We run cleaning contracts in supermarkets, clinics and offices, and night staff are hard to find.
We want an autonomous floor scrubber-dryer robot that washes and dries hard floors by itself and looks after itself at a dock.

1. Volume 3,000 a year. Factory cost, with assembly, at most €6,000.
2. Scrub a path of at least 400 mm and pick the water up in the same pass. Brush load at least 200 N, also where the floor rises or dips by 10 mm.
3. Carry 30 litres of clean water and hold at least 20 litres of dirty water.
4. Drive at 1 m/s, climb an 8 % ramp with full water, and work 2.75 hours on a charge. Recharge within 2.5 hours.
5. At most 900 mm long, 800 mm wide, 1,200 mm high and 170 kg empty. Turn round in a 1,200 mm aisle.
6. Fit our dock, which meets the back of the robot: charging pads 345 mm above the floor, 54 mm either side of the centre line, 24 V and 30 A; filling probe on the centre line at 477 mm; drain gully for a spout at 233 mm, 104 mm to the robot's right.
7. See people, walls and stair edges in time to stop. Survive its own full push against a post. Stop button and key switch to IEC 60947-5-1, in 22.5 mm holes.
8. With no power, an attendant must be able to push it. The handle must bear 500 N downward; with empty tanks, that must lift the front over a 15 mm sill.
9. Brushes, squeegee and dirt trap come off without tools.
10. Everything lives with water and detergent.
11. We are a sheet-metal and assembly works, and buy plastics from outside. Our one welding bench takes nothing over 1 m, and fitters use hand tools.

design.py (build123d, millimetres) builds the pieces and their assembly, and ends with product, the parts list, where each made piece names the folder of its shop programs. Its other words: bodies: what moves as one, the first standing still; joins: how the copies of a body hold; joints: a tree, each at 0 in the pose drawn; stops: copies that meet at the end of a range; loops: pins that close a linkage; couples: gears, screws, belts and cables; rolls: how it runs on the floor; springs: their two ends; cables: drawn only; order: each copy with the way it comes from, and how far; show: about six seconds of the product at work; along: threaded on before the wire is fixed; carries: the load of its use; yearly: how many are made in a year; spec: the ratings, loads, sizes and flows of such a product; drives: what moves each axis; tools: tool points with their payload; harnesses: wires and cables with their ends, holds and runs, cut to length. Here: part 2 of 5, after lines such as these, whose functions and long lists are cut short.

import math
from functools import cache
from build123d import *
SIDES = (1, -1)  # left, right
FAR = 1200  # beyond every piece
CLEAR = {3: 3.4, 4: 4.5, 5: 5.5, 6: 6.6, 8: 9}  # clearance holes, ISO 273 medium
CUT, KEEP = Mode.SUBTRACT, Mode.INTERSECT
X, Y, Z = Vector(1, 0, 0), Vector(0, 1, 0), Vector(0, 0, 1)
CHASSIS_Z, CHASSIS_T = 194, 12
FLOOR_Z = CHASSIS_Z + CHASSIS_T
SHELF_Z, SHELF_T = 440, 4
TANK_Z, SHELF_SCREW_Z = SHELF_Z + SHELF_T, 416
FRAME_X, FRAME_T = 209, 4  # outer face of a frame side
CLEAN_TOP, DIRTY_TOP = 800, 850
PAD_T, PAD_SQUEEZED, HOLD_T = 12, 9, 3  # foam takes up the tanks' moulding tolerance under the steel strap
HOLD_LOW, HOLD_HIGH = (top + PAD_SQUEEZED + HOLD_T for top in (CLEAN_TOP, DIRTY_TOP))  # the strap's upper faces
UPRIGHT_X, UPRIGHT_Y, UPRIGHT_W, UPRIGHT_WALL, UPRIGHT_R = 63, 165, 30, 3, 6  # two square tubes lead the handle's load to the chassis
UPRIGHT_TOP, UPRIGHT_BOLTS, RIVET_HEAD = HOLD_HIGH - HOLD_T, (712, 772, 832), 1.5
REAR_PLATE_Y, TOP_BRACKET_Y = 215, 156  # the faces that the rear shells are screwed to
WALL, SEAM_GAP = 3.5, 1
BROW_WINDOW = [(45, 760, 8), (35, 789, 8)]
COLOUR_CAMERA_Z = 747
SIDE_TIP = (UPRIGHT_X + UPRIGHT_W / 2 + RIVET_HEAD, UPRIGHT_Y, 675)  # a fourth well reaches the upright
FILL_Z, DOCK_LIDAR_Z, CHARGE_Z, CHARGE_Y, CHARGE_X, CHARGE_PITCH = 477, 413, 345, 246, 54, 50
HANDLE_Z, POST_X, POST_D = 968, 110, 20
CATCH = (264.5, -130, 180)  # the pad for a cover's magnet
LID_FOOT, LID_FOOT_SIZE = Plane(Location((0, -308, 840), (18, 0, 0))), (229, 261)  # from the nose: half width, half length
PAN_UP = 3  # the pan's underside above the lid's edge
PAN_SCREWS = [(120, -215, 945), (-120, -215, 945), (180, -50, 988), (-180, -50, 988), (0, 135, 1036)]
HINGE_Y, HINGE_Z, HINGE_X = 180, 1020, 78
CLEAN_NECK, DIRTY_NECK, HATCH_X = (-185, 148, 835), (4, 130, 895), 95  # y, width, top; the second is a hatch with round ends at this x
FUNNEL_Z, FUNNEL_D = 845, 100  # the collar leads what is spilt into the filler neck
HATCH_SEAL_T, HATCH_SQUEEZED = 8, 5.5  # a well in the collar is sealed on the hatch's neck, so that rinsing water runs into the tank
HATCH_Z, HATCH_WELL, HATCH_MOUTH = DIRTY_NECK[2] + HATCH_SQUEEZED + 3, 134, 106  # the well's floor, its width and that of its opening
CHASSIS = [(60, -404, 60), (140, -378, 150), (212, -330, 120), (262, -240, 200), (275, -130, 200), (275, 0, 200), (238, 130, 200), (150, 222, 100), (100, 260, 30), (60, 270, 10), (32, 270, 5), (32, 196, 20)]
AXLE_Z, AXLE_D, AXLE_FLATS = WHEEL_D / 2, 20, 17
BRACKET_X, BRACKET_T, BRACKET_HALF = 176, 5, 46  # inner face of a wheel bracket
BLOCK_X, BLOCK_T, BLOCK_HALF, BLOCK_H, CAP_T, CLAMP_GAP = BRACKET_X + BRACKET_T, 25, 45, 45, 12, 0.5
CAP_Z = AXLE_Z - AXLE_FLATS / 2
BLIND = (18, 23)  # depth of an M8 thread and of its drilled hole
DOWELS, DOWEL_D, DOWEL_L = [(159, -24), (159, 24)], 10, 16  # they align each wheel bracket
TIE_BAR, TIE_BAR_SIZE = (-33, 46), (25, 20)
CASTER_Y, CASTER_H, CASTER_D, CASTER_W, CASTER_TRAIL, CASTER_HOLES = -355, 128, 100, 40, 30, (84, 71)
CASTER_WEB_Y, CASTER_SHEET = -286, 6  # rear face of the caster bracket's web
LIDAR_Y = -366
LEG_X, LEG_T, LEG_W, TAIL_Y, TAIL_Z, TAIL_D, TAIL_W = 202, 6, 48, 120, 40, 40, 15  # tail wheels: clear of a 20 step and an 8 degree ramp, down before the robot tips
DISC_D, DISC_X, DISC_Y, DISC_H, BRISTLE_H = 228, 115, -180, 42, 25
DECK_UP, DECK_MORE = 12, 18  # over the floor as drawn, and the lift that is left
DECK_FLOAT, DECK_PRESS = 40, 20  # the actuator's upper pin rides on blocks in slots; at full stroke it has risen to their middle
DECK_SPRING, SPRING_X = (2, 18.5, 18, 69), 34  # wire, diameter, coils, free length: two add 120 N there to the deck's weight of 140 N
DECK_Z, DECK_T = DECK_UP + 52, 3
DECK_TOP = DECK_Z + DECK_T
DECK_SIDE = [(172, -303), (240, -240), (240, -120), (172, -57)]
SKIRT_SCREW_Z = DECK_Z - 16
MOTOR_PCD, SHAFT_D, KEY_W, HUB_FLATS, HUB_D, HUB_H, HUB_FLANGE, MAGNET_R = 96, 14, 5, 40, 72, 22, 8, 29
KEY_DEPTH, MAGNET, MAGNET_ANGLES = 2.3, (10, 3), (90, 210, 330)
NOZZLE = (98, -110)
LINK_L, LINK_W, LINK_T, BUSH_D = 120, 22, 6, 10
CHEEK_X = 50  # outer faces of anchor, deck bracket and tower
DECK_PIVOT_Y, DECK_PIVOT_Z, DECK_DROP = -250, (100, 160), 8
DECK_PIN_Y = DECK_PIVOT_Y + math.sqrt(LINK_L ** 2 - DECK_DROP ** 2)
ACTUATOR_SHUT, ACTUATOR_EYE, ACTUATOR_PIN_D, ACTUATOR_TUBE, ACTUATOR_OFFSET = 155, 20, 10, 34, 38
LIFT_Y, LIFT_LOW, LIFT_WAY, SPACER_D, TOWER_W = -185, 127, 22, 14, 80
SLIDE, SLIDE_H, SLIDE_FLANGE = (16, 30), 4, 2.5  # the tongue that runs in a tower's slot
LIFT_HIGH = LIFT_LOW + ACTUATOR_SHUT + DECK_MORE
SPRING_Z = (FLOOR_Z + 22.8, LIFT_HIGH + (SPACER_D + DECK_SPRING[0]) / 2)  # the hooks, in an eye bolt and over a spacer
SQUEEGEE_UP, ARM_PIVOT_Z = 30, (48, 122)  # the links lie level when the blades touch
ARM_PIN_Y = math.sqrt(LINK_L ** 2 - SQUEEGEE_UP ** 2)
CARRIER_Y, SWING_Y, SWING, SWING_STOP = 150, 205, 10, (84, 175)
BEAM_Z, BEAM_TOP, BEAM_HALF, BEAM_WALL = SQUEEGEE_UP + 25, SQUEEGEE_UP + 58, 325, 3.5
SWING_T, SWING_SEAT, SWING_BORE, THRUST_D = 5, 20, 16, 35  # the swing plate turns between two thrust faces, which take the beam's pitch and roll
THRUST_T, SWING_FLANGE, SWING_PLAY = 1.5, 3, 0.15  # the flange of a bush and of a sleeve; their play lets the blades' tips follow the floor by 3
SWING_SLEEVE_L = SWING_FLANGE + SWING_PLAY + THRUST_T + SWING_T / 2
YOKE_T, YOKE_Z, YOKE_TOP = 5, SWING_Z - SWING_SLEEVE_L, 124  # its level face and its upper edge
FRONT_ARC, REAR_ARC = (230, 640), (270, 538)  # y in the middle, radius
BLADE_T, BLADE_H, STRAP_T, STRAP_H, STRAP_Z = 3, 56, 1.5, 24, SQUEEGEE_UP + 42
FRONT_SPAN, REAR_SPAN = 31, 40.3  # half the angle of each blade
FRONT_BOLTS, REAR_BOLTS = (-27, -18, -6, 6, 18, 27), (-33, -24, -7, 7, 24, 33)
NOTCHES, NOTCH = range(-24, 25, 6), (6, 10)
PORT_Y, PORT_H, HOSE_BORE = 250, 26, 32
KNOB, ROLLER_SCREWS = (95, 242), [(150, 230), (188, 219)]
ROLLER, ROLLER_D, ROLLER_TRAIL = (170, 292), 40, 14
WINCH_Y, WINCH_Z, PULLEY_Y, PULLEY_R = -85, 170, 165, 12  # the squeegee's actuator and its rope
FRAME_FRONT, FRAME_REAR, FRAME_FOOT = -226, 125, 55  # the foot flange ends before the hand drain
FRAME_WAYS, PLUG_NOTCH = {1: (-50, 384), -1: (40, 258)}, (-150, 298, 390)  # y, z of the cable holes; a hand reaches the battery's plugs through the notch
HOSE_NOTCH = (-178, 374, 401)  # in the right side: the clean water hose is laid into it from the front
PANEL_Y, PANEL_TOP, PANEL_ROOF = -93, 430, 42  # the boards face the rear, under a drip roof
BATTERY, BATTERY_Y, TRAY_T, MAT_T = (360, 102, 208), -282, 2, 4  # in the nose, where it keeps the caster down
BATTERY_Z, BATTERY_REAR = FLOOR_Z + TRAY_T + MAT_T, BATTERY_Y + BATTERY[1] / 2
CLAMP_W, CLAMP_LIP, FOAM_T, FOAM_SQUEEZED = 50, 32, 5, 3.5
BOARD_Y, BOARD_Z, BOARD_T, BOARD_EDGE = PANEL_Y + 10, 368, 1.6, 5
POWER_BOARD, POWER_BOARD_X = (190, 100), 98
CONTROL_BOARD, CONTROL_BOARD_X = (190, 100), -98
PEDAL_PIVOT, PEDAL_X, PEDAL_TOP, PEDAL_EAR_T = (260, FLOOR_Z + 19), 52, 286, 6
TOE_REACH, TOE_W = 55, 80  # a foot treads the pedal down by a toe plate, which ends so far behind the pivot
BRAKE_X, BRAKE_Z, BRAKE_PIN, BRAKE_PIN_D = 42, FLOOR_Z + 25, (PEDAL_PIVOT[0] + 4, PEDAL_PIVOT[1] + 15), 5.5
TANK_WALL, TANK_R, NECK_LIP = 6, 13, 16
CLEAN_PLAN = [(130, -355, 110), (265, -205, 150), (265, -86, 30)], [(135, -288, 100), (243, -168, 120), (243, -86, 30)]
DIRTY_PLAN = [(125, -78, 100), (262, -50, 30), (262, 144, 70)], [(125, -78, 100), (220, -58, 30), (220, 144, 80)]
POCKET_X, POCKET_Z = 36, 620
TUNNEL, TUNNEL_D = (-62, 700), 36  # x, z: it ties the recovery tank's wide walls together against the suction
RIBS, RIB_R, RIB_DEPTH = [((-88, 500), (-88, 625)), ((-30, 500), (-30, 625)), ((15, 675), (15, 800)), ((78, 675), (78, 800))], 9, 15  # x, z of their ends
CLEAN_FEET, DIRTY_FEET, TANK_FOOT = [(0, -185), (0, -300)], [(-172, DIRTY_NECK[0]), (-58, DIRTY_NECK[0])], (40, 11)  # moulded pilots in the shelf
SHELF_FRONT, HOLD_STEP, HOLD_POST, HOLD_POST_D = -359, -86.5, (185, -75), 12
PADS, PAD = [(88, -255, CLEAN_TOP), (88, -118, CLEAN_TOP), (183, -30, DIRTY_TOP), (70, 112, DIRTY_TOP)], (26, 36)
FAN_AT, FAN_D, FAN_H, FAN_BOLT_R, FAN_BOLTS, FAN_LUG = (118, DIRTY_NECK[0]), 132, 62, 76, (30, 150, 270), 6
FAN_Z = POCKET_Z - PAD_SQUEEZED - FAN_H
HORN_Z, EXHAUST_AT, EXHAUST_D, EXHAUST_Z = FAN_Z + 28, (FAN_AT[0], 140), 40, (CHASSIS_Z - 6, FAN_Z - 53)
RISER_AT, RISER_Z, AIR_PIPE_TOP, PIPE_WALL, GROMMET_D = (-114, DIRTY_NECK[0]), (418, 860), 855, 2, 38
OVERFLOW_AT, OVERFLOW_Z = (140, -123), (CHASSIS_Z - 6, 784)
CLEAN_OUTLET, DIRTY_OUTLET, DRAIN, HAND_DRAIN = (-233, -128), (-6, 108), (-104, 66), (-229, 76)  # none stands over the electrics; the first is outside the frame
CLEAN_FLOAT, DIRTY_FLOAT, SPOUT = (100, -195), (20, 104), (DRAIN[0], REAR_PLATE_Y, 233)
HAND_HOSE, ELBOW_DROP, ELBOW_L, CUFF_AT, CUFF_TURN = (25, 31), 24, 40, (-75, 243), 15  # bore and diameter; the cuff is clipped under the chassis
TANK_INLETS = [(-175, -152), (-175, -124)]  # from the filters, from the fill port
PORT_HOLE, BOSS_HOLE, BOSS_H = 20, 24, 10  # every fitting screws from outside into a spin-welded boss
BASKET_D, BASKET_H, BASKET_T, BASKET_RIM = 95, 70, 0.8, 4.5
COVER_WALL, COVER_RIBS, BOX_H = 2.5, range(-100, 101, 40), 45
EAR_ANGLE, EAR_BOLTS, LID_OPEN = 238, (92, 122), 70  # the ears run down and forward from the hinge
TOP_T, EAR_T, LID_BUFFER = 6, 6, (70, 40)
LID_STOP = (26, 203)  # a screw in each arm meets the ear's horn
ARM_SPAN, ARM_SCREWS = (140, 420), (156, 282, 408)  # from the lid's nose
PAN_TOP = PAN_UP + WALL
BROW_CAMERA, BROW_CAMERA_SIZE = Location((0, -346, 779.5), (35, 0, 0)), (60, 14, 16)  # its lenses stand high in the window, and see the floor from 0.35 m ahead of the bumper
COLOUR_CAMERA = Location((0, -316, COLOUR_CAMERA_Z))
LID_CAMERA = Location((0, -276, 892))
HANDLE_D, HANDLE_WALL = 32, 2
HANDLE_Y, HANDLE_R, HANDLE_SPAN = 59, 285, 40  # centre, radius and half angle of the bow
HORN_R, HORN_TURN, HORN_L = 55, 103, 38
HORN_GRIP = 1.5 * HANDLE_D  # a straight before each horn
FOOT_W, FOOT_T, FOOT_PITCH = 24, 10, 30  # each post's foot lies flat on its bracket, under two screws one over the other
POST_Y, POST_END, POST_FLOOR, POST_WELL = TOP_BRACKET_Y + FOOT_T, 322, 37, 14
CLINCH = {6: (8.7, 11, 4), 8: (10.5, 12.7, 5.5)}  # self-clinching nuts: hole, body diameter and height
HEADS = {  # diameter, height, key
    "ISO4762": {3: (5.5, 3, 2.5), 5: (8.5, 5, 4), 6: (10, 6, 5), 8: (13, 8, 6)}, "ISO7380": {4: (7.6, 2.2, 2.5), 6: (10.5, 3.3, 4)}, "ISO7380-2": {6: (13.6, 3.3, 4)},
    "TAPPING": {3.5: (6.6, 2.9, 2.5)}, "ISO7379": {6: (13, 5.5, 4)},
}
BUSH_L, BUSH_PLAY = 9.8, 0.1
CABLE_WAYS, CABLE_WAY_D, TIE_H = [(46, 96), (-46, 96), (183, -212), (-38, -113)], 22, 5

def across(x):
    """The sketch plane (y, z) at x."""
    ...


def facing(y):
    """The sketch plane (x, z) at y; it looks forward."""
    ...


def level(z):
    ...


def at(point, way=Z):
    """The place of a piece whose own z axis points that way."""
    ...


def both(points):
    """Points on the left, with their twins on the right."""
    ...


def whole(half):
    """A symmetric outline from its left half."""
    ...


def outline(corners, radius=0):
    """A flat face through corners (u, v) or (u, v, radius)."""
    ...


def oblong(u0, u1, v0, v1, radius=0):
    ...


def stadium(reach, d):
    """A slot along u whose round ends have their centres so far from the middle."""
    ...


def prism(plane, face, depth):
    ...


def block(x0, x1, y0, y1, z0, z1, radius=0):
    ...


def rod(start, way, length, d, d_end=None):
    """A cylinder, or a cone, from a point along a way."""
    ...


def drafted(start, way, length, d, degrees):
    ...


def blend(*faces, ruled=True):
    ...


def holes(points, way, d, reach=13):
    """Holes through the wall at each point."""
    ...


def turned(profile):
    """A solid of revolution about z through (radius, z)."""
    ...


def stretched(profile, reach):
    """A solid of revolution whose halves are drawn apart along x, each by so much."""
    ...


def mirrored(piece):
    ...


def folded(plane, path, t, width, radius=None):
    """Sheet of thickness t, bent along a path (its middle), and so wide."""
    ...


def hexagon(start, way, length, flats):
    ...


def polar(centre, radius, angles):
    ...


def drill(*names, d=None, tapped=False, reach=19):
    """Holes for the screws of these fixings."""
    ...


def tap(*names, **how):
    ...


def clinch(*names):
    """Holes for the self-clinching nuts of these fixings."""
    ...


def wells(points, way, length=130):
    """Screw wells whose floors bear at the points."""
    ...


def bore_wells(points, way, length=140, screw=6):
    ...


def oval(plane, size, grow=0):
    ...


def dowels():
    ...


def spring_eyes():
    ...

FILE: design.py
def make_chassis_plate():
    with BuildPart() as plate:
        add(prism(level(CHASSIS_Z), outline(whole(CHASSIS)), CHASSIS_T))
        for side in SIDES:  # brush motors and feed hose
            add(prism(level(CHASSIS_Z), oblong(side * (DISC_X - 48), side * (DISC_X + 48), DISC_Y - 50, DISC_Y + 80, 24), CHASSIS_T), mode=CUT)
        add(block(-LIFT_WAY, LIFT_WAY, LIFT_Y - 24, LIFT_Y + 62, CHASSIS_Z, FLOOR_Z, 10), mode=CUT)  # deck actuator
        holes([(0, LIDAR_Y, CHASSIS_Z)], Z, 54)
        holes([(*EXHAUST_AT, CHASSIS_Z)], Z, EXHAUST_D + 1)
        holes([(*p, CHASSIS_Z) for p in CABLE_WAYS], Z, CABLE_WAY_D)
        holes([(*HAND_DRAIN, CHASSIS_Z)], Z, HAND_HOSE[0] + 1.5)
        holes(dowels(), Z, DOWEL_D)
        holes(spring_eyes(), Z, 6, 17)
        tap("wheel brackets", "tail legs", "caster bracket", "frame sides", "rear plate", "tower", "tray", "lidar", "wheel drive", "contactor", "fuse", "speaker",
            "pedal ears", "bumper", "keepers", "shell foot", "winch strap", "pulley bracket", "battery clamp", "hose clip")
        drill("uprights")
        tap("winch eye", "backers", reach=50)
    return plate.part


def make_wheel_bracket():
    x, z = BRACKET_X + BRACKET_T / 2, CHASSIS_Z - BRACKET_T / 2
    with BuildPart() as bracket:
        add(folded(facing(BRACKET_HALF), [(x, 32), (x, z), (x - 50, z)], BRACKET_T, 2 * BRACKET_HALF))
        holes([(x, 0, AXLE_Z)], X, 24)  # the motor's lead and brake cable
        holes([(x, side * TIE_BAR[0], TIE_BAR[1]) for side in SIDES], X, CLEAR[8])
        holes(dowels(), Z, DOWEL_D + 0.2)
        drill("wheel brackets", "axle blocks")
        drill("arm pivots", d=6.2)
    return bracket.part


def make_axle_block():
    low = CAP_Z + CLAMP_GAP
    with BuildPart() as seat:
        add(block(BLOCK_X, BLOCK_X + BLOCK_T, -BLOCK_HALF, BLOCK_HALF, low, low + BLOCK_H))
        half = AXLE_D / 2 + 0.1
        add(prism(across(BLOCK_X), outline(whole([(half + 1, low), (half, low + 1), (half, CAP_Z + AXLE_FLATS)])), BLOCK_T), mode=CUT)
        tap("axle blocks", reach=40)
        tap("axle caps", reach=CAP_T + CLAMP_GAP + BLIND[0])
        drill("axle caps", d=6.8, reach=CAP_T + CLAMP_GAP + BLIND[1])
    return seat.part


def make_axle_cap():
    with BuildPart() as cap:
        add(block(BLOCK_X + 0.5, BLOCK_X + BLOCK_T + 0.5, -35, 35, CAP_Z - CAP_T, CAP_Z, 3))
        drill("axle caps")
    return cap.part


def make_cross_member():
    with BuildPart() as bar:
        with Locations((0, *TIE_BAR)):
            Box(2 * BRACKET_X, *TIE_BAR_SIZE)
        tap("cross member", reach=BRACKET_T + BLIND[0])
        drill("cross member", d=6.8, reach=BRACKET_T + BLIND[1])
    return bar.part


def make_caster_bracket():
    t = CASTER_SHEET
    low, y, high = CASTER_H + t / 2, CASTER_WEB_Y - t / 2, CHASSIS_Z - t / 2
    with BuildPart() as bracket:
        add(folded(across(-82), [(CASTER_Y - 50, low), (y, low), (y, high), (y + 56, high)], t, 164))
        drill("caster bracket", "link anchor")
        clinch("caster")
    return bracket.part


def make_tail_leg():
    x, z, low = LEG_X - LEG_T / 2, CHASSIS_Z - LEG_T / 2, TAIL_Z - 12
    taper = [(TAIL_Y + y, *rest) for y, *rest in whole([(13, low, 10), (LEG_W / 2, CHASSIS_Z - 50), (LEG_W / 2, CHASSIS_Z)])]
    with BuildPart() as leg:
        add(folded(facing(TAIL_Y + LEG_W / 2), [(x, low), (x, z), (x - 38, z)], LEG_T, LEG_W))
        add(prism(across(0), outline(taper), LEG_X), mode=KEEP)
        drill("tail legs")
        drill("tail wheels", d=6.2)
    return leg.part


def make_cover_keeper():
    (x, y, z), high = CATCH, CHASSIS_Z - 1
    with BuildPart() as keeper:
        add(folded(facing(y + 16), [(x - 4, z - 8), (x - 4, high), (x - 30, high)], 2, 32))
        drill("keepers")
    return keeper.part


# ---------------------------------------------------------------- brush deck

def make_link_anchor():
    x, y, (low, high) = CHEEK_X - 2, CASTER_WEB_Y + 2, DECK_PIVOT_Z
    with BuildPart() as anchor:
        add(folded(level(low - 12), [(x, DECK_PIVOT_Y + 12), (x, y), (-x, y), (-x, DECK_PIVOT_Y + 12)], 4, high - low + 26))
        drill("deck pivots", d=6.2)
        clinch("link anchor")
    return anchor.part


def make_link():
    with BuildPart() as link:
        with BuildSketch():
            with Locations((LINK_L / 2, 0)):
                SlotCenterToCenter(LINK_L, LINK_W)
            with Locations((0, 0), (LINK_L, 0)):
                Circle(BUSH_D / 2, mode=CUT)
        extrude(amount=LINK_T)
    return link.part


def deck_edges():
    """Start, direction, outward normal and length of the three flanged edges on the deck's left."""
    corners = [Vector(*p) for p in DECK_SIDE]
    return [(a, (b - a).normalized(), (b - a).normalized().cross(Z), (b - a).length) for a, b in zip(corners, corners[1:])]


def make_deck_plate():
    with BuildPart() as half:
        add(prism(level(DECK_Z), outline([(0, -258), (40, -258, 10), (88, -303, 10), *DECK_SIDE, (80, -57, 10), (40, -112, 10), (0, -112)]), DECK_T))
        for a, along, out, length in deck_edges():
            add(prism(Plane(a - along * 30, out, along), oblong(-9, 20, -200, 200), length + 60), mode=CUT)
        for a, along, out, length in deck_edges():
            z = DECK_Z + DECK_T / 2
            add(folded(Plane(a + along * (length - 11), out, -along), [(-14, z), (-DECK_T / 2, z), (-DECK_T / 2, SKIRT_SCREW_Z - 10)], DECK_T, length - 22))
    with BuildPart() as plate:
        add(half.part)
        mirror(about=Plane.YZ)
        holes(both([(DISC_X, DISC_Y, DECK_Z)]), Z, 40.4)
        holes(both([(*NOZZLE, DECK_Z)]), Z, 6)
        clinch("brush motors", "deck bracket")
        tap("skirt left", "skirt right")
    return plate.part


def skirt_path(offset):
    (a, along0, out0, _), (b, _, out1, _), (c, along2, out2, length) = deck_edges()
    mitre = lambda p, u, v: p + (u + v) * (offset / (1 + u.dot(v)))
    return [(p.X, p.Y) for p in (a + along0 * 11 + out0 * offset, mitre(b, out0, out1), mitre(c, out1, out2), c + along2 * (length - 11) + out2 * offset)]


def make_deck_skirt():
    with BuildPart() as skirt:
        add(folded(level(DECK_UP + 6), skirt_path(1.5), 3, SKIRT_SCREW_Z + 4 - DECK_UP, 10))  # off the floor until the bristles have worn by more than 5
        drill("skirt left")
    return skirt.part


def make_skirt_strip():
    with BuildPart() as strip:
        add(folded(level(SKIRT_SCREW_Z - 8), skirt_path(3.75), 1.5, 16))
        drill("skirt left")
    return strip.part


def cheeks(z, side_view):
    """A channel that stands on z, with its two cheeks cut to a side view."""
    x, ys, top = CHEEK_X - 2, [p[0] for p in side_view], max(p[1] for p in side_view)
    channel = folded(facing(max(ys)), [(x, top), (x, z + 2), (-x, z + 2), (-x, top)], 4, max(ys) - min(ys))
    return channel & prism(across(-CHEEK_X - 1), outline(side_view), 2 * CHEEK_X + 2)


def make_deck_bracket():
    front, rear, top = LIFT_Y - 30, DECK_PIN_Y + 12, DECK_PIVOT_Z[1] - DECK_DROP + 12
    with BuildPart() as bracket:
        add(cheeks(DECK_TOP, [(front, DECK_TOP), (front, LIFT_LOW + 6, 10), (rear - 26, top, 10), (rear, top, 10), (rear, DECK_TOP)]))
        holes(both([(CHEEK_X, LIFT_Y, LIFT_LOW)]), X, ACTUATOR_PIN_D + 0.2)
        drill("deck bracket")
        drill("deck pins", d=6.2)
    return bracket.part


def make_lift_tower():
    """One of the two angles whose slots guide the actuator's upper pin."""
    x, z, top = CHEEK_X - 2, FLOOR_Z + 2, LIFT_HIGH + DECK_FLOAT + SLIDE[1] / 2 + 10
    taper = [(LIFT_Y + y, *rest) for y, *rest in whole([(TOWER_W / 2, FLOOR_Z), (TOWER_W / 2, FLOOR_Z + 26), (18, top, 10)])]
    with BuildPart() as tower:
        add(folded(facing(LIFT_Y + TOWER_W / 2), [(x, top), (x, z), (LIFT_WAY, z)], 4, TOWER_W))
        add(prism(across(0), outline(taper), CHEEK_X), mode=KEEP)
        slot = Pos(LIFT_Y, LIFT_HIGH) * oblong(-SLIDE[0] / 2 - 0.15, SLIDE[0] / 2 + 0.15, -SLIDE[1] / 2, SLIDE[1] / 2 + DECK_FLOAT, 2)
        add(prism(across(0), slot, CHEEK_X), mode=CUT)
        holes(spring_eyes(), Z, CLEAR[6])
        drill("tower")
    return tower.part


def actuator_pin_profile():
    r, seat = ACTUATOR_PIN_D / 2, CHEEK_X + 0.15
    half = [(r, seat), (4, seat), (4, seat + 1.1), (r, seat + 1.1), (r, seat + 3), (r - 1, seat + 4), (0, seat + 4)]  # groove for DIN 6799 8
    return [*((x, -z) for x, z in reversed(half)), *half]


def make_actuator_pin():
    with BuildPart() as pin:
        add(turned(actuator_pin_profile()))
    return pin.part


def sleeve(d, bore, length):
    with BuildPart() as tube:
        with BuildSketch():
            Circle(d / 2)
            Circle(bore / 2, mode=CUT)
        extrude(amount=length)
    return tube.part


def make_slide_block():
    with BuildPart() as shoe:
        with BuildSketch():
            RectangleRounded(*SLIDE, 3)
        extrude(amount=SLIDE_H, taper=0.6)
        with BuildSketch():
            RectangleRounded(SLIDE[0] + 12, SLIDE[1] + 6, 4)
        extrude(amount=-SLIDE_FLANGE)
        with BuildSketch(level(SLIDE_H)):
            with GridLocations(1, 2 * SLIDE[1] / 3, 1, 2):
                RectangleRounded(SLIDE[0] - 2 * SLIDE_FLANGE, 5, 1)
        extrude(amount=-SLIDE_H, taper=1, mode=CUT)
        holes([(0, 0, 0)], Z, ACTUATOR_PIN_D - 0.09)
    return shoe.part


def make_pin_spacer():
    return sleeve(SPACER_D, ACTUATOR_PIN_D + 1, CHEEK_X - 5 - SLIDE_FLANGE - ACTUATOR_EYE / 2)


def make_deck_spring():
    (wire, d, *_), length = DECK_SPRING, SPRING_Z[1] - SPRING_Z[0]
    r = (d - wire) / 2
    with BuildPart() as spring:
        add(Pos(Z * (2 * r - 0.5)) * sleeve(d, d - 2 * wire, length - 4 * r + 1))
        for z, way in ((r, 1), (length - r, -1)):
            add([at((0, 0, z), Y) * Solid.make_torus(r, wire / 2), rod((r, 0, z), Z * way, r + wire, 0.9 * wire)])
        add(block(-d, d, -d, d, 0, length), mode=KEEP)
    return spring.part


def make_brush_hub():
    neck, bore = HUB_H - HUB_FLANGE, SHAFT_D / 2
    with BuildPart() as hub:
        add(turned([(bore, 0), (HUB_FLATS / 2 - 1, 0), (HUB_FLATS / 2 + 4, 5), (HUB_FLATS / 2 + 4, neck), (bore, neck)]))
        add(hexagon((0, 0, 0), Z, neck, HUB_FLATS), mode=KEEP)
        add(turned([(bore, neck), (HUB_D / 2, neck), (HUB_D / 2, HUB_H), (bore + 0.5, HUB_H), (bore, HUB_H - 0.5)]))
        add(block(0, bore + KEY_DEPTH, -KEY_W / 2, KEY_W / 2, 0, HUB_H), mode=CUT)  # keyway, DIN 6885
        add([rod(p, Z, MAGNET[1], MAGNET[0] + 0.1) for p in polar((0, 0, neck), MAGNET_R, MAGNET_ANGLES)], mode=CUT)
    return hub.part


# ---------------------------------------------------------------- squeegee

def make_squeegee_carrier():
    """At work it runs 33 over the floor, higher than the wheel brackets ahead of it."""
    x, y, front = BRACKET_X + 2, CARRIER_Y - 2, ARM_PIN_Y - 12
    low, high = ARM_PIVOT_Z[0] + SQUEEGEE_UP - LINK_W / 2, ARM_PIVOT_Z[1] + SQUEEGEE_UP + LINK_W / 2
    cheek = [(front, low, 10), (front + 20, low, 6), (y - 10, low + 10, 3), (CARRIER_Y, low + 10), (CARRIER_Y, high), (front, high, 10)]
    with BuildPart() as carrier:
        add(folded(level(low), [(x, front), (x, y), (-x, y), (-x, front)], 4, high - low))
        add(prism(across(-x - 2), outline(cheek), 2 * x + 4), mode=KEEP)
        add(folded(across(-150), [(y, low + 20), (y, low + 2), (y - 52, low + 2)], 4, 300))
        add(prism(facing(CARRIER_Y), oblong(-140, 140, YOKE_TOP, high + 20, 8), 4), mode=CUT)  # clears the rope's pulley
        drill("arm pins", d=6.2)
        clinch("yoke")
    return carrier.part


def make_squeegee_yoke():
    y, z, nose = CARRIER_Y + YOKE_T / 2, YOKE_Z - YOKE_T / 2, SWING_Y + THRUST_D / 2
    with BuildPart() as yoke:
        add(folded(across(-97), [(y, YOKE_TOP), (y, z), (nose + 1, z)], YOKE_T, 194))
        add(prism(level(0), outline(whole([(97, CARRIER_Y), (97, 186, 4), (38, 186, 4), (20, nose, 18)])), 200), mode=KEEP)
        holes([(0, PULLEY_Y + PULLEY_R, z)], Z, 6)
        drill("yoke")
        drill("swing stops", d=6.2)
        holes([(0, SWING_Y, z)], Z, CLINCH[8][0])
    return yoke.part


def make_swing_plate():
    (x, y), reach = KNOB, SWING_Y - SWING_STOP[1] - 4
    edge = [Vector(0, SWING_Y) + Vector(u, -reach).rotate(Axis.Z, SWING) for u in (45, 100)]  # meets a stop screw's shoulder at full swing
    with BuildPart() as plate:
        add(prism(level(BEAM_TOP), outline(whole([*((p.X, p.Y, 8) for p in edge), (x + 20, 222, 8), (x + 20, y + 14, 4), (x + 4.5, y + 14, 2),
                                                  (x + 4.5, y - 4.5, 4), (x - 4.5, y - 4.5, 4), (x - 4.5, y + 14, 2), (x - 30, y + 14, 6), (24, 224, 10)])), SWING_T))
        holes([(0, SWING_Y, BEAM_TOP)], Z, SWING_SEAT)
    return plate.part


def flanged(bore, d, length, flange_t):
    """The profile of a bush or sleeve of the swing pivot, from its small end."""
    r, rim = d / 2, THRUST_D / 2
    return [(bore / 2, 0), (r - 0.4, 0), (r, 0.4), (r, length - flange_t), (rim, length - flange_t), (rim, length), (bore / 2, length)]


def swing_bush_profile():
    return flanged(SWING_BORE, SWING_SEAT + 0.08, THRUST_T + SWING_T / 2 - BUSH_PLAY, THRUST_T)


def make_swing_bush():
    with BuildPart() as bush:
        add(turned(swing_bush_profile()))
    return bush.part


def swing_sleeve_profile():
    return flanged(8.2, SWING_BORE - 0.2, SWING_SLEEVE_L, SWING_FLANGE)


def make_swing_sleeve():
    """One screw clamps two of them, end to end, on the yoke."""
    with BuildPart() as collar:
        add(turned(swing_sleeve_profile()))
    return collar.part


def on_arc(arc, offset, degrees, z):
    """A point beside one of the squeegee's arcs, and the way outward there."""
    way = Y.rotate(Axis.Z, -degrees)
    return Vector(0, arc[0] - arc[1], z) + way * (arc[1] + offset), way


def beam_bosses():
    return [(Vector(x, y, BEAM_TOP), d) for x, y, d in both([(*KNOB, 8), *((*p, 6) for p in ROLLER_SCREWS)])]


def make_squeegee_beam(machined=True):
    def crescent(inset, height, draft):
        drum = lambda arc, way: drafted((0, arc[0] - arc[1], BEAM_Z), Z, height, 2 * (arc[1] - way * (inset - 0.2)), -way * draft)
        end, lean = BEAM_HALF - inset, height * math.tan(math.radians(draft))
        return (drum(REAR_ARC, 1) - drum(FRONT_ARC, -1)) & prism(facing(400), outline(whole([(end, BEAM_Z), (end - lean, BEAM_Z + height)])), 350)
    height = BEAM_TOP - BEAM_Z
    with BuildPart() as room:
        add(crescent(BEAM_WALL - 0.4, height - BEAM_WALL, 1.6))
        pads = [on_arc(FRONT_ARC, 1, a, BEAM_Z + 8)[0] for a in FRONT_BOLTS] + [on_arc(REAR_ARC, -1, a, BEAM_Z + 8)[0] for a in REAR_BOLTS]
        add([drafted(p, Z, height, 10, 1.6) for p in pads], mode=CUT)
        add([drafted(p - Z * 12, Z, 12, d + 5, 3) for p, d in beam_bosses()], mode=CUT)
    with BuildPart() as beam:
        add(crescent(0, height, 0.8))
        add(drafted((0, PORT_Y, BEAM_TOP), Z, PORT_H, HOSE_BORE + 0.4, -1))
        add([room.part, drafted((0, PORT_Y, BEAM_TOP - 5), Z, PORT_H + 5, HOSE_BORE - 5, -1.6)], mode=CUT)
        add([rod(p - Z * 12, Z, 12, d) if machined else drafted(p - Z * 12, Z, 12, d - 1.6, -2.8) for p, d in beam_bosses()], mode=CUT)
        if machined:
            tap("front strap", "rear strap", reach=12)
    return beam.part


def band(arc, near, far, span, z0, z1):
    """A strip that follows one of the squeegee's arcs."""
    centre = Vector(0, arc[0] - arc[1], 0)
    section = Plane.XZ * oblong(arc[1] + near, arc[1] + far, z0, z1)
    return Pos(centre) * Rot(0, 0, 90 - span) * Solid.revolve(section, 2 * span, Axis.Z)


def make_front_blade():
    with BuildPart() as blade:
        add(band(FRONT_ARC, -BLADE_T, 0, FRONT_SPAN, SQUEEGEE_UP, SQUEEGEE_UP + BLADE_H))
        for a in NOTCHES:  # let the water in
            p, way = on_arc(FRONT_ARC, -5, a, SQUEEGEE_UP)
            add(prism(Plane(p, Z, way), oblong(-1, NOTCH[1], -NOTCH[0] / 2, NOTCH[0] / 2), 8), mode=CUT)
        drill("front strap")
    return blade.part


def make_rear_blade():
    with BuildPart() as blade:
        add(band(REAR_ARC, 0, BLADE_T, REAR_SPAN, SQUEEGEE_UP, SQUEEGEE_UP + BLADE_H))
        drill("rear strap")
    return blade.part


def make_front_strap():
    with BuildPart() as strap:
        add(band(FRONT_ARC, -BLADE_T - STRAP_T, -BLADE_T, FRONT_SPAN - 1, STRAP_Z - STRAP_H / 2, STRAP_Z + STRAP_H / 2))
        drill("front strap")
    return strap.part


def make_rear_strap():
    with BuildPart() as strap:
        add(band(REAR_ARC, BLADE_T, BLADE_T + STRAP_T, REAR_SPAN - 3, STRAP_Z - STRAP_H / 2, STRAP_Z + STRAP_H / 2))
        drill("rear strap")
    return strap.part


def make_roller_arm_left():
    (x0, y0), (x1, y1), (x, y) = *ROLLER_SCREWS, ROLLER
    with BuildPart() as arm:
        add(prism(level(BEAM_TOP), outline([(x0 - 16, y0 - 8), (x1 + 14, y1 - 17), (x + 17, y + 16), (x - 17, y + 16)], 10), 5))
        drill("roller arms")
        holes([(x, y, BEAM_TOP)], Z, 8)
    return arm.part


def make_roller_arm_right():
    return mirrored(make_roller_arm_left())


def actuator_seat_profile():
    r, top = ACTUATOR_PIN_D / 2, CHASSIS_Z - WINCH_Z + ACTUATOR_EYE / 2
    return [(CLEAR[6] / 2, 0), (r - 0.5, 0), (r, 0.5), (r, ACTUATOR_EYE), (9, ACTUATOR_EYE), (9, top), (CLEAR[6] / 2, top)]


def make_actuator_seat():
    with BuildPart() as seat:
        add(turned(actuator_seat_profile()))
    return seat.part


def make_actuator_strap():
    high, low, near, far = CHASSIS_Z - 1, WINCH_Z - ACTUATOR_TUBE / 2 - 1, ACTUATOR_TUBE / 2 + 1.2, -ACTUATOR_OFFSET - ACTUATOR_TUBE / 2 - 1.2
    with BuildPart() as strap:
        add(folded(facing(15), [(near + 26, high), (near, high), (near, low), (far, low), (far, high), (far - 26, high)], 2, 20))
        drill("winch strap")
    return strap.part


def make_pulley_bracket():
    with BuildPart() as bracket:
        add(folded(facing(PULLEY_Y + 20), [(-7, WINCH_Z - PULLEY_R - 11), (-7, CHASSIS_Z - 2), (-46, CHASSIS_Z - 2)], 4, 40))
        drill("pulley bracket")
        drill("pulley pin", d=6.2)
        tap("rope keeper")
    return bracket.part


def pulley_profile():
    root, rim = PULLEY_R - 1.3, PULLEY_R + 2.5
    return [(4.1, 0), (rim, 0), (rim, 3.3), (root, 3.3), (root, 6.45), (rim, 6.45), (rim, 9.7), (4.1, 9.7)]


def make_rope_pulley():
    with BuildPart() as pulley:
        add(turned(pulley_profile()))
    return pulley.part


# ---------------------------------------------------------------- frame over the chassis

def frame_side(side, *tapped):
    x, z, top = side * (FRAME_X - FRAME_T / 2), FLOOR_Z + FRAME_T / 2, SHELF_Z - 6
    with BuildPart() as wall:
        add(folded(facing(FRAME_FOOT), [(x, top), (x, z), (x + side * 37, z)], FRAME_T, FRAME_FOOT - FRAME_FRONT))
        add(prism(across(x - FRAME_T / 2), oblong(FRAME_FOOT, FRAME_REAR, z + 16, top), FRAME_T))
        add(prism(across(x - FRAME_T / 2), oblong(FRAME_FRONT - 20, *(PLUG_NOTCH if side > 0 else HOSE_NOTCH), 12), FRAME_T), mode=CUT)
        holes([(x, *FRAME_WAYS[side])], X, 28)
        drill("frame sides", "panel")
        clinch("shelf", "side foot left", "side foot right", "side top left", "side top right")
        tap(*tapped)
    return wall.part


def make_frame_side_left():
    return frame_side(1, "computer")


def make_frame_side_right():
    return frame_side(-1, "recycle pump", "filter")


def make_electronics_panel():
    x, y, z = FRAME_X - FRAME_T - 1.5, PANEL_Y - 1.5, PANEL_TOP - 1.5
    with BuildPart() as panel:
        add(folded(level(FLOOR_Z + 12), [(x, y - 30), (x, y), (-x, y), (-x, y - 30)], 3, z - FLOOR_Z - 48))
        add(folded(across(8 - x), [(y, z - 40), (y, z), (y + PANEL_ROOF, z)], 3, 2 * x - 16))
        for side in SIDES:  # cable ways
            add(prism(facing(PANEL_Y), oblong(side * 66, side * 186, FLOOR_Z, 304, 10), 3), mode=CUT)
        clinch("panel")
        tap("standoffs")
    return panel.part


def make_rear_plate():
    y, z = REAR_PLATE_Y - 1.5, FLOOR_Z + 1.5
    with BuildPart() as plate:
        add(folded(across(-126), [(y, FILL_Z + 45), (y, z), (y - 32, z)], 3, 252))
        way = outline(whole([(32, 100), (32, BRAKE_Z + 14, 5), (48, BRAKE_Z + 30, 5), (48, CHARGE_Z - 10, 14)]))
        add(prism(facing(REAR_PLATE_Y), way, 50), mode=CUT)  # suction hose and charging leads
        holes(both([(BRAKE_X, y, BRAKE_Z)]), Y, 6)
        holes([(0, y, FILL_Z), SPOUT], Y, PORT_HOLE + 0.4)
        drill("rear plate", "shelf rear")
        clinch("rear shell")
        tap("dock lidar")
    return plate.part


def upright_holes():
    """Start, way, diameter and depth of the left upright's holes."""
    half = UPRIGHT_W / 2
    across_it = [((UPRIGHT_X + half, UPRIGHT_Y, z), -X, CLEAR[6], UPRIGHT_W) for z in UPRIGHT_BOLTS]
    return [*across_it, ((UPRIGHT_X, UPRIGHT_Y + half, SHELF_SCREW_Z), -Y, CLEAR[6], UPRIGHT_W), ((UPRIGHT_X + half, *SIDE_TIP[1:]), -X, 9, UPRIGHT_WALL)]


def make_upright():
    with BuildPart() as tube:
        with BuildSketch(level(FLOOR_Z)):
            with Locations((UPRIGHT_X, UPRIGHT_Y)):
                RectangleRounded(UPRIGHT_W, UPRIGHT_W, UPRIGHT_R)
                RectangleRounded(UPRIGHT_W - 2 * UPRIGHT_WALL, UPRIGHT_W - 2 * UPRIGHT_WALL, UPRIGHT_R - UPRIGHT_WALL, mode=CUT)
        extrude(amount=UPRIGHT_TOP - FLOOR_Z)
        add([rod(p, way, depth, d) for p, way, d, depth in upright_holes()], mode=CUT)
    return tube.part

def make_upright_spacer():
    return sleeve(16, 8, REAR_PLATE_Y - 3 - SHELF_T - UPRIGHT_Y - UPRIGHT_W / 2)


def make_battery_tray():
    """Open at its ends: with the right clamp off, the battery slides out."""
    (w, d, _), z = BATTERY, FLOOR_Z + TRAY_T / 2
    y = d / 2 + 1.5
    with BuildPart() as tray:
        add(folded(across(4 - w / 2), [(BATTERY_Y + y, z + 26), (BATTERY_Y + y, z), (BATTERY_Y - y, z), (BATTERY_Y - y, z + 26)], TRAY_T, w - 8))
        drill("tray")
    return tray.part


def make_battery_mat():
    with BuildPart() as mat:
        with BuildSketch(level(BATTERY_Z - MAT_T)):
            with Locations((0, BATTERY_Y)):
                RectangleRounded(BATTERY[0] - 10, BATTERY[1] - 6, 8)
        extrude(amount=MAT_T)
        holes([p for p, _ in fixings()["tray"][1]], Z, 14)
    return mat.part


def make_battery_pad():
    with BuildPart() as pad:
        with BuildSketch():
            RectangleRounded(CLAMP_LIP - 8, CLAMP_W - 4, 6)
        extrude(amount=FOAM_T)
    return pad.part


def make_battery_clamp():
    x, low, z = BATTERY[0] / 2 + 2, FLOOR_Z + 1.5, BATTERY_Z + BATTERY[2] + FOAM_SQUEEZED + 1.5
    with BuildPart() as clamp:
        add(folded(facing(BATTERY_Y + CLAMP_W / 2), [(x + 30, low), (x, low), (x, z), (x - CLAMP_LIP, z)], 3, CLAMP_W))
        drill("battery clamp")
    return clamp.part


def make_pedal_ear_left():
    (y, z), t = PEDAL_PIVOT, PEDAL_EAR_T
    x = PEDAL_X + 1.6 + t / 2
    with BuildPart() as ear:
        add(folded(facing(y + 10), [(x, z + 12), (x, FLOOR_Z + t / 2), (x + 35, FLOOR_Z + t / 2)], t, 46))
        add(prism(level(FLOOR_Z), outline([(x + 13, y + 10), (x + 35, y + 1), (x + 35, y + 10)]), t), mode=CUT)
        drill("pedal ears", "pedal")
    return ear.part


def make_pedal_ear_right():
    return mirrored(make_pedal_ear_left())


def make_pedal():
    (y, z), x, top = PEDAL_PIVOT, PEDAL_X - 1.5, PEDAL_TOP - 12
    back = y + z - FLOOR_Z  # the tread lies on the chassis when it is folded down
    with BuildPart() as pedal:
        add(folded(level(FLOOR_Z), [(x, y - 16), (x, back - 1.5), (-x, back - 1.5), (-x, y - 16)], 3, top - FLOOR_Z))
        add(prism(across(-60), outline([(y - 16, FLOOR_Z), (y - 9, FLOOR_Z), (y + 9, z - 9, 4), (y + 9, z), (back, z), (back, top), (y - 2, top, 4), (y - 16, z + 12, 4)]), 120), mode=KEEP)
        add(folded(across(-TOE_W / 2), [(back - 1.5, top), (back - 1.5, PEDAL_TOP - 1.5), (y + TOE_REACH, PEDAL_TOP - 1.5)], 3, TOE_W))
        fillet(pedal.edges().filter_by(Axis.Z).group_by(Axis.Y)[-1], 10)
        drill("pedal")
        holes(both([(x, *BRAKE_PIN)]), X, BRAKE_PIN_D)
    return pedal.part


def make_charge_contact():
    with BuildPart() as contact:
        with BuildSketch():
            RectangleRounded(88, 44, 5)
            with GridLocations(CHARGE_PITCH, 1, 2, 1):
                Circle(CLEAR[6] / 2, mode=CUT)
        extrude(amount=2)
    return contact.part


def board_holes(size):
    return [(u * (size[0] / 2 - BOARD_EDGE), v * (size[1] / 2 - BOARD_EDGE)) for u in (-1, 0, 1) for v in SIDES if u or size[0] > 150]


def bare_board(size):
    with BuildPart() as board:
        with BuildSketch():
            Rectangle(*size)
            with Locations(*board_holes(size)):
                Circle(1.6, mode=CUT)
        extrude(amount=BOARD_T)
    return board.part


def make_power_board():
    return bare_board(POWER_BOARD)


def make_control_board():
    return bare_board(CONTROL_BOARD)


# ---------------------------------------------------------------- tanks

def make_tank_shelf():
    x, z, low = FRAME_X + SHELF_T / 2, SHELF_Z + SHELF_T / 2, SHELF_SCREW_Z - 13
    front, rear = SHELF_FRONT + SHELF_T / 2, REAR_PLATE_Y - 3 - SHELF_T / 2
    with BuildPart() as shelf:
        add(folded(facing(FRAME_REAR), [(x, low), (x, z), (-x, z), (-x, low)], SHELF_T, FRAME_REAR - FRAME_FRONT))
        add(prism(level(SHELF_Z), outline(whole([(130, front + 10, 20), (198, -275, 10), (198, 135, 10), (124, rear - 10, 4)])), SHELF_T))
        add(folded(across(-95), [(front, low), (front, z), (rear, z), (rear, low)], SHELF_T, 190))
        holes([(*p, SHELF_Z) for p in (DIRTY_OUTLET, DRAIN, CLEAN_FLOAT)], Z, 46)
        holes([(*p, SHELF_Z) for p in (RISER_AT, OVERFLOW_AT)], Z, 54)
        holes([(*p, SHELF_Z) for p in CLEAN_FEET + DIRTY_FEET], Z, TANK_FOOT[0] + 1.5)
        holes([(*EXHAUST_AT, SHELF_Z)], Z, EXHAUST_D + 1)
        holes([(*FAN_AT, SHELF_Z)], Z, CABLE_WAY_D)  # the grommet of the fan's lead
        way = UPRIGHT_W / 2 + RIVET_HEAD + 0.5
        add([Pos(*p) * block(-way, way, -way, way, SHELF_Z, TANK_Z, 2) for p in both([(UPRIGHT_X, UPRIGHT_Y)])], mode=CUT)
        drill("shelf", "shelf rear", "post feet", "side top left", "side top right")
        clinch("strap foot")
        holes(fan_bolts(SHELF_Z), Z, CLINCH[6][0])
        tap("feed pump", "valve")
    return shelf.part


def strap_path():
    """The middle of the tank strap's sheet, as y and z: up the clean tank's front, and over both tanks to the uprights."""
    foot, low, high = SHELF_FRONT - HOLD_T / 2, HOLD_LOW - HOLD_T / 2, HOLD_HIGH - HOLD_T / 2
    return [(foot, SHELF_SCREW_Z - 10), (foot, TANK_Z), (CLEAN_PLAN[1][0][1] - 4, low), (HOLD_STEP, low), (HOLD_STEP, high), (UPRIGHT_Y + UPRIGHT_W / 2, high)]


def strap_leg():
    """The front face of the strap's leaning leg, from its foot."""
    foot, head = (Vector(0, *p) for p in strap_path()[1:3])
    return Plane(foot, X, X.cross(head - foot)).offset(HOLD_T / 2)


def make_tank_strap():
    half, near, far = HOLD_POST[0] + 13, UPRIGHT_X - UPRIGHT_W / 2, UPRIGHT_X + UPRIGHT_W / 2 - 1
    plan = [(95, -400), (95, -278, 4), (138, -235, 20), (138, -112, 5), (half, -112, 5), (half, 60, 20), (140, 125, 20), (far, 143, 4), (far, 200), (near, 200), (near, 143, 4)]
    with BuildPart() as strap:
        add(folded(across(-half), strap_path(), HOLD_T, 2 * half))
        add(prism(level(0), outline(whole(plan)), FAR), mode=KEEP)
        add(prism(strap_leg(), oblong(-52, 52, 36, CLEAN_TOP - TANK_Z - 10, 12), -HOLD_T), mode=CUT)
        holes([(0, CLEAN_NECK[0], HOLD_LOW)], Z, CLEAN_NECK[1] + 10)
        add(prism(level(DIRTY_TOP), Pos(0, DIRTY_NECK[0]) * stadium(HATCH_X, DIRTY_NECK[1] + 10), 20), mode=CUT)
        add(Pos(*DIRTY_FLOAT) * block(-21, 21, -45, 21, DIRTY_TOP, HOLD_HIGH, 12), mode=CUT)
        drill("strap foot", "post heads", "strap tails")
        clinch("collar", "brow bracket")
    return strap.part


def make_strap_post():
    length = UPRIGHT_TOP - TANK_Z
    with BuildPart() as post:
        add(rod((0, 0, 0), Z, length, HOLD_POST_D))
        add([rod((0, 0, z), way, depth, d) for z, way in ((0, Z), (length, -Z)) for depth, d in zip(BLIND, (6, 5))], mode=CUT)
    return post.part


def make_tank_pad():
    with BuildPart() as pad:
        with BuildSketch():
            RectangleRounded(*PAD, 6)
        extrude(amount=PAD_T)
    return pad.part


def rib(y, ends, inset):
    """A round-ended furrow in the upright wall at y."""
    (x, low), (_, high), r = *ends, RIB_R + inset
    section = [(0, -5), (r + 10, -5), (r + 10, inset), (r + 1, inset, 7 - inset), (r, RIB_DEPTH + inset, 6 + inset), (0, RIB_DEPTH + inset)]
    return Plane((x, y, (low + high) / 2), Z, Y * -y) * stretched(section, (high - low) / 2)


def tunnel(front, rear, inset):
    """The halves of the mould meet in its waist."""
    r, near, far = TUNNEL_D / 2 + inset, front + inset, rear - inset
    mouth = lambda y, out: [(r + 3, y, 8 - inset), (r + 15, y), (r + 15, y + out), (0, y + out)]
    return at((TUNNEL[0], 0, TUNNEL[1]), Y) * turned([*reversed(mouth(near, -10)), (r, DIRTY_NECK[0]), *mouth(far, 10)])


@cache
def tank_body(dirty, inset=0):
    """A tank as the mould shapes it, or the room in it."""
    plans, top, (y, d, neck_top) = (DIRTY_PLAN, DIRTY_TOP, DIRTY_NECK) if dirty else (CLEAN_PLAN, CLEAN_TOP, CLEAN_NECK)
    ends, walls = [outline(whole(plan)).outer_wire() for plan in plans], (plans[0][0][1], plans[0][-1][1])
    neck = [(0, top - 20), (d / 2 + 3, top - 20), (d / 2 + 3, top - inset), (d / 2 - inset, top - inset, 2 + inset), (d / 2 - inset, neck_top - inset, 8 - inset), (0, neck_top - inset)]
    r, floor = TANK_FOOT[0] / 2, TANK_Z + inset
    foot = turned([(0, floor - TANK_FOOT[1]), (r - inset, floor - TANK_FOOT[1], 7 - inset), (r - inset, floor, inset), (r + 2, floor), (r + 2, floor + 8), (0, floor + 8)])
    with BuildPart() as tank:
        add(Solid.make_loft([level(z) * (end.offset_2d(-inset) if inset else end) for z, end in zip((TANK_Z, top), ends)], True))
        if inset:
            add(block(-400, 400, -400, 400, floor, top - inset), mode=KEEP)
        if dirty:  # the suction motor's pocket
            x, z = POCKET_X - inset, POCKET_Z + inset
            add(prism(facing(400), outline([(x - 6, SHELF_Z), (x, z, 8 + inset), (400, z), (400, SHELF_Z)]), 800), mode=CUT)
        sides = [e for f in tank.faces() if f.bounding_box().max.Z > top - 20 and f.bounding_box().size.Z > 20 for e in f.edges()]
        fillet([e for e in tank.edges() if sides.count(e) == 1 or e.bounding_box().max.Z < floor + 1], TANK_R - inset)
        if dirty:
            add([tunnel(*walls, inset), *(rib(wall, span, inset) for wall in walls for span in RIBS)], mode=CUT)
        add([Pos(0, y) * (stretched(neck, HATCH_X) if dirty else turned(neck)), *(Pos(*p) * foot for p in (DIRTY_FEET if dirty else CLEAN_FEET))])
    return tank.part


def bosses(dirty):
    """Where a tank's threaded bosses are welded on, and the way they look."""
    if dirty:
        return [(Vector(*DIRTY_OUTLET, TANK_Z), -Z), (Vector(*DRAIN, TANK_Z), -Z), (Vector(*DIRTY_FLOAT, DIRTY_TOP), Z)]
    return [(Vector(*p, TANK_Z), -Z) for p in (CLEAN_OUTLET, CLEAN_FLOAT)]


def tank_holes(dirty):
    """Point, way out and diameter of each opening that is cut after moulding."""
    if dirty:
        ports = [(HAND_DRAIN, TANK_Z, -Z, BOSS_HOLE), (RISER_AT, TANK_Z, -Z, GROMMET_D), (FAN_AT, POCKET_Z, -Z, GROMMET_D)]
    else:
        ports = [(OVERFLOW_AT, TANK_Z, -Z, GROMMET_D), *((p, CLEAN_TOP, Z, 16) for p in TANK_INLETS)]
    return [(p, way, BOSS_HOLE) for p, way in bosses(dirty)] + [(Vector(*p, z), way, d) for p, z, way, d in ports]


def tank(dirty):
    y, d, top = DIRTY_NECK if dirty else CLEAN_NECK
    bore = d - 2 * NECK_LIP
    with BuildPart() as vessel:
        add(tank_body(dirty))
        add(tank_body(dirty, TANK_WALL), mode=CUT)
        add(prism(level(top - 8), Pos(0, y) * stadium(HATCH_X, bore), 9) if dirty else rod((0, y, top - 8), Z, 9, bore), mode=CUT)
        add([rod(p + way, -way, 10, size) for p, way, size in tank_holes(dirty)], mode=CUT)
    return vessel.part


def make_clean_tank():
    return tank(False)


def make_recovery_tank():
    return tank(True)


def make_detergent_box():
    """A cup that hangs in the filler funnel, and so closes it; it drips through a fine hole."""
    rim, r, w = FUNNEL_D / 2 + 8, FUNNEL_D / 2 - 0.5, COVER_WALL
    with BuildPart() as box:
        add(turned([(0.75, -BOX_H), (r - 3, -BOX_H, 2 * w), (r, 0), (rim, 0), (rim, w), (r - w, w, 1), (r - 3 - w, w - BOX_H, w), (0.75, w - BOX_H)]))
    return box.part


def make_debris_basket():
    r, t = BASKET_D / 2, BASKET_T
    with BuildPart() as basket:
        add(turned([(0, -BASKET_H), (r - 2, -BASKET_H, 3 + t), (r, 0, 1), (r + BASKET_RIM, 0), (r + BASKET_RIM, t), (r - t, t, 1 + t), (r - 2 - t, t - BASKET_H, 3), (0, t - BASKET_H)]))
        for p, way, d in basket_holes():
            holes([p], way, d, 2)
    return basket.part


def basket_holes():
    """The riser and the water pass the floor; the air leaves under the rim, over the debris."""
    riser = Vector(RISER_AT[0] + HATCH_X, 0, -BASKET_H)
    grid = [Vector(x, y, -BASKET_H) for x in range(-36, 37, 9) for y in range(-36, 37, 9) if math.hypot(x, y) < 38]
    vents = [(way * BASKET_D / 2 - Z * 18, -way, 12) for way in polar((0, 0, 0), 1, range(15, 360, 30))]
    return [(riser, Z, HOSE_BORE + 2), *((p, Z, 4) for p in grid if (p - riser).length > 23), *vents]


def hatch_ring(thickness):
    with BuildPart() as gasket:
        with BuildSketch():
            SlotCenterToCenter(2 * HATCH_X, DIRTY_NECK[1] - 2)
            SlotCenterToCenter(2 * HATCH_X, HATCH_MOUTH, mode=CUT)
        extrude(amount=thickness)
    return gasket.part


def make_hatch_gasket():
    return hatch_ring(HATCH_SEAL_T)


def make_cover_gasket():
    return hatch_ring(FOAM_T)


def make_tank_cover():
    """It lies in the collar's well."""
    r, w = HATCH_WELL / 2 - 1.5, COVER_WALL
    blade = lambda half, height: blend(level(w) * oblong(-half, half, -1, 1), level(w + height) * oblong(3 - half, half - 3, -0.7, 0.7))
    with BuildPart() as cover:
        add(stretched([(0, 0), (r, 0), (r - 0.2, 8), (r + 0.2 - w, 8), (r - w, w, 1), (0, w)], HATCH_X))
        add([Pos(x, 0) * Rot(0, 0, 90) * blade(r - 5, 10) for x in COVER_RIBS])
        add(blade(35, 18))  # grip
    return cover.part


def make_riser_pipe():
    return sleeve(HOSE_BORE, HOSE_BORE - 2 * PIPE_WALL, RISER_Z[1] - RISER_Z[0])


def make_air_pipe():
    return sleeve(HOSE_BORE, HOSE_BORE - 2 * PIPE_WALL, AIR_PIPE_TOP - POCKET_Z + 2)


def make_overflow_pipe():
    return sleeve(HOSE_BORE, HOSE_BORE - 2 * PIPE_WALL, OVERFLOW_Z[1] - OVERFLOW_Z[0])


def make_exhaust_pipe():
    return sleeve(EXHAUST_D, EXHAUST_D - 2 * PIPE_WALL, EXHAUST_Z[1] - EXHAUST_Z[0])


def make_fan_gasket():
    return sleeve(100, 64, PAD_T)


def fan_bolts(z):
    return polar((*FAN_AT, z), FAN_BOLT_R, FAN_BOLTS)


def make_fan_spacer():
    return sleeve(16, 8, FAN_Z - TANK_Z)


# ---------------------------------------------------------------- handle, hinge and lid fittings

def from_hinge(radius, degrees):
    return HINGE_Y + radius * math.cos(math.radians(degrees)), HINGE_Z + radius * math.sin(math.radians(degrees))


def make_top_bracket_left():
    x, z, y = HINGE_X + TOP_T / 2, HOLD_HIGH + 4, TOP_BRACKET_Y - TOP_T / 2
    front, rear, low, top = UPRIGHT_Y - 18, UPRIGHT_Y + 18, UPRIGHT_BOLTS[0] - 12, HANDLE_Z + 7
    side = [(75, z, 6), (75, z + 32, 8), (120, HANDLE_Z - 8, 8), (y - 13, top), (y - 13, z + 27, 3), (rear, z + 27, 10), (rear, low, 6), (front, low, 6), (front, z, 3)]
    tab = [(POST_X - 16, HANDLE_Z - 20), (POST_X - 16, top), (POST_X - 6, top + 4, 10), (x + 47, top + 4, 5), (x + 47, HANDLE_Z - 20)]
    with BuildPart() as bracket:
        add(prism(across(HINGE_X), outline(side), TOP_T))
        add(folded(level(z + 34), [(x, y - 15), (x, y), (x + 47, y)], TOP_T, top - z - 34))
        add(prism(facing(TOP_BRACKET_Y), outline(tab), TOP_T))
        drill("top brackets")
        drill("strut foot", d=6.2)
        holes([(POST_X, y, HANDLE_Z - drop) for drop in (0, FOOT_PITCH)], Y, CLINCH[8][0])
        tap("upper shell", "hinge ears")
    return bracket.part


def make_top_bracket_right():
    return mirrored(make_top_bracket_left())


def make_hinge_ear():
    reach, head = LID_STOP[0] + 4, HEADS["ISO4762"][5][0] / 2
    horn = outline([(0, -head), (reach, -head, 2), (reach, -head - 9, 6), (-2, -head - 12.5, 9), (-8, -head)])
    with BuildPart() as ear:
        with BuildSketch():
            with Locations((EAR_BOLTS[1] / 2, 0)):
                SlotCenterToCenter(EAR_BOLTS[1], 20)
            add(horn, rotation=LID_STOP[1] - LID_OPEN - EAR_ANGLE)
            Circle(3.1, mode=CUT)
            with Locations(*((r, 0) for r in EAR_BOLTS)):
                Circle(CLEAR[6] / 2, mode=CUT)
        extrude(amount=EAR_T)
    return ear.part


def make_lid_arm_left():
    x, w, (front, rear) = HINGE_X + 3.1, PAN_TOP + 2, ARM_SPAN
    with BuildPart() as arm:
        add(LID_FOOT * folded(facing(rear), [(x, w + 12), (x, w), (x + 42, w)], 4, rear - front))
        add(LID_FOOT * prism(across(x - 2), outline([(front, w + 8), (rear + 6, w + 8), (445, 4, 10), (490, 4, 10), (531, 9.5, 10), (531, 32, 10), (front, 32, 6)]), 4))
        holes([(x, HINGE_Y, HINGE_Z)], X, BUSH_D)
        drill("strut head", d=6.2)
        clinch("lid arms")
        tap("lid stops")
    return arm.part


def make_lid_arm_right():
    return mirrored(make_lid_arm_left())


def make_lid_pan():
    """The underside of the lid. Its wells reach up to the lid's bosses."""
    seats = [Vector(p) for p in PAN_SCREWS]
    plane = LID_FOOT.offset(PAN_UP)
    slot = lambda u0, u1, v: blend(*(Pos(0, 0, z) * (plane * oblong(u0 - g, u1 + g, v - g, 540)) for z, g in ((-3, 0), (7, 0.2))))
    with BuildPart() as pan:
        add(wells(seats, -Z, 100))
        add(prism(LID_FOOT.offset(PAN_UP + 1), oblong(-300, 300, -100, 600), 200), mode=KEEP)
        add(blend(oval(plane, LID_FOOT_SIZE, -9), Pos(Z * (WALL / plane.z_dir.Z)) * oval(plane, LID_FOOT_SIZE, -9.2)))
        bore_wells(seats, -Z, screw=4)
        add([slot(66, 107, 428), slot(-88, -70, 428), slot(-62, -22, 455)], mode=CUT)
        add([drafted(p - way * WALL / 2 - Z * 5, Z, 10, d, 1) for name, d in (("lid arms", 7.4), ("lid camera bracket", 5.2)) for p, way in fixings()[name][1]], mode=CUT)
    return pan.part


def make_lid_camera_bracket():
    y = LID_CAMERA.position.Y + 13.5
    foot = [LID_FOOT.from_local_coords((0, v, PAN_TOP + 1)) for v in (0, 85)]
    corner = foot[0] + (foot[1] - foot[0]) * ((y - foot[0].Y) / (foot[1].Y - foot[0].Y))
    with BuildPart() as bracket:
        add(folded(across(-66), [(y, 922), (y, corner.Z), (foot[1].Y, foot[1].Z)], 2, 132))
        drill("lid camera")
        tap("lid camera bracket")
    return bracket.part


def make_brow_bracket():
    y, z = COLOUR_CAMERA.position.Y + 1, HOLD_LOW + 1
    with BuildPart() as bracket:
        add(folded(across(-45), [(-265, z), (y, z), (y, COLOUR_CAMERA_Z - 12)], 2, 90))
        drill("brow bracket", "colour camera", reach=5)
    return bracket.part


def make_brow_cradle():
    """It holds the brow's camera, and ends as the sloping sill of its window."""
    z = HOLD_LOW + 3
    head, knee = ((BROW_CAMERA * Pos(0, BROW_CAMERA_SIZE[1] + 1, w)).position for w in (13, -13))
    back = Plane(BROW_CAMERA).y_dir
    root = head + back * ((z - head.Z) / back.Z)
    with BuildPart() as cradle:
        add(folded(across(-42), [(-265, z), *((p.Y, p.Z) for p in (root, head, knee)), (-349, BROW_WINDOW[0][1] - 1)], 2, 84))
        add(block(-29, 29, -304, -285, z - 1, z + 1, 3), mode=CUT)  # the driver's way to the camera's screws
        drill("brow bracket", "brow camera", reach=4)
    return cradle.part


def handle_path():
    """The handle's centre line, from the left end to the right."""
    centre = Vector(0, HANDLE_Y, HANDLE_Z)
    out = lambda degrees: Y.rotate(Axis.Z, -degrees)
    bow, straight = centre + out(HANDLE_SPAN) * HANDLE_R, out(HANDLE_SPAN + 90) * HORN_GRIP
    horn = [bow + straight + (out(HANDLE_SPAN + HORN_TURN * k) - out(HANDLE_SPAN)) * HORN_R for k in (1, 0.5, 0)]
    left = [horn[0] + out(HANDLE_SPAN + HORN_TURN + 90) * HORN_L, *horn, bow]
    p = [*left, centre + Y * HANDLE_R, *(Vector(-q.X, q.Y, q.Z) for q in reversed(left))]
    return Wire([Edge.make_three_point_arc(*p[k:k + 3]) if k % 3 else Edge.make_line(*p[k:k + 2]) for k in (0, 1, 3, 4, 6, 7, 9)])


def make_handle():
    path = handle_path()
    with BuildPart() as handle:
        with BuildSketch(Plane(path @ 0, Z, path % 0)):
            Circle(HANDLE_D / 2)
            Circle(HANDLE_D / 2 - HANDLE_WALL, mode=CUT)
        sweep(path=path)
        for p in both([(POST_X, POST_END, HANDLE_Z)]):
            add([rod(p, -Y, 40, POST_D), rod(p, Y, 40, POST_WELL)], mode=CUT)
    return handle.part


def handle_post_profile():
    length = POST_END - POST_Y
    return [(CLEAR[8] / 2, 0), (POST_D / 2, 0), (POST_D / 2, length), (POST_WELL / 2, length), (POST_WELL / 2, POST_FLOOR), (CLEAR[8] / 2, POST_FLOOR)]


def make_handle_post():
    with BuildPart() as post:
        add(turned(handle_post_profile()))
    return post.part


def make_handle_foot():
    with BuildPart() as foot:
        with BuildSketch():
            SlotCenterToCenter(FOOT_PITCH, FOOT_W, rotation=90)
            with GridLocations(1, FOOT_PITCH, 1, 2):
                Circle(CLEAR[8] / 2, mode=CUT)
        extrude(amount=FOOT_T)
    return foot.part


# ---------------------------------------------------------------- bought parts

def unit(*solids, less=()):
    with BuildPart() as part:
        add(list(solids))
        if less:
            add(list(less), mode=CUT)
    return part.part
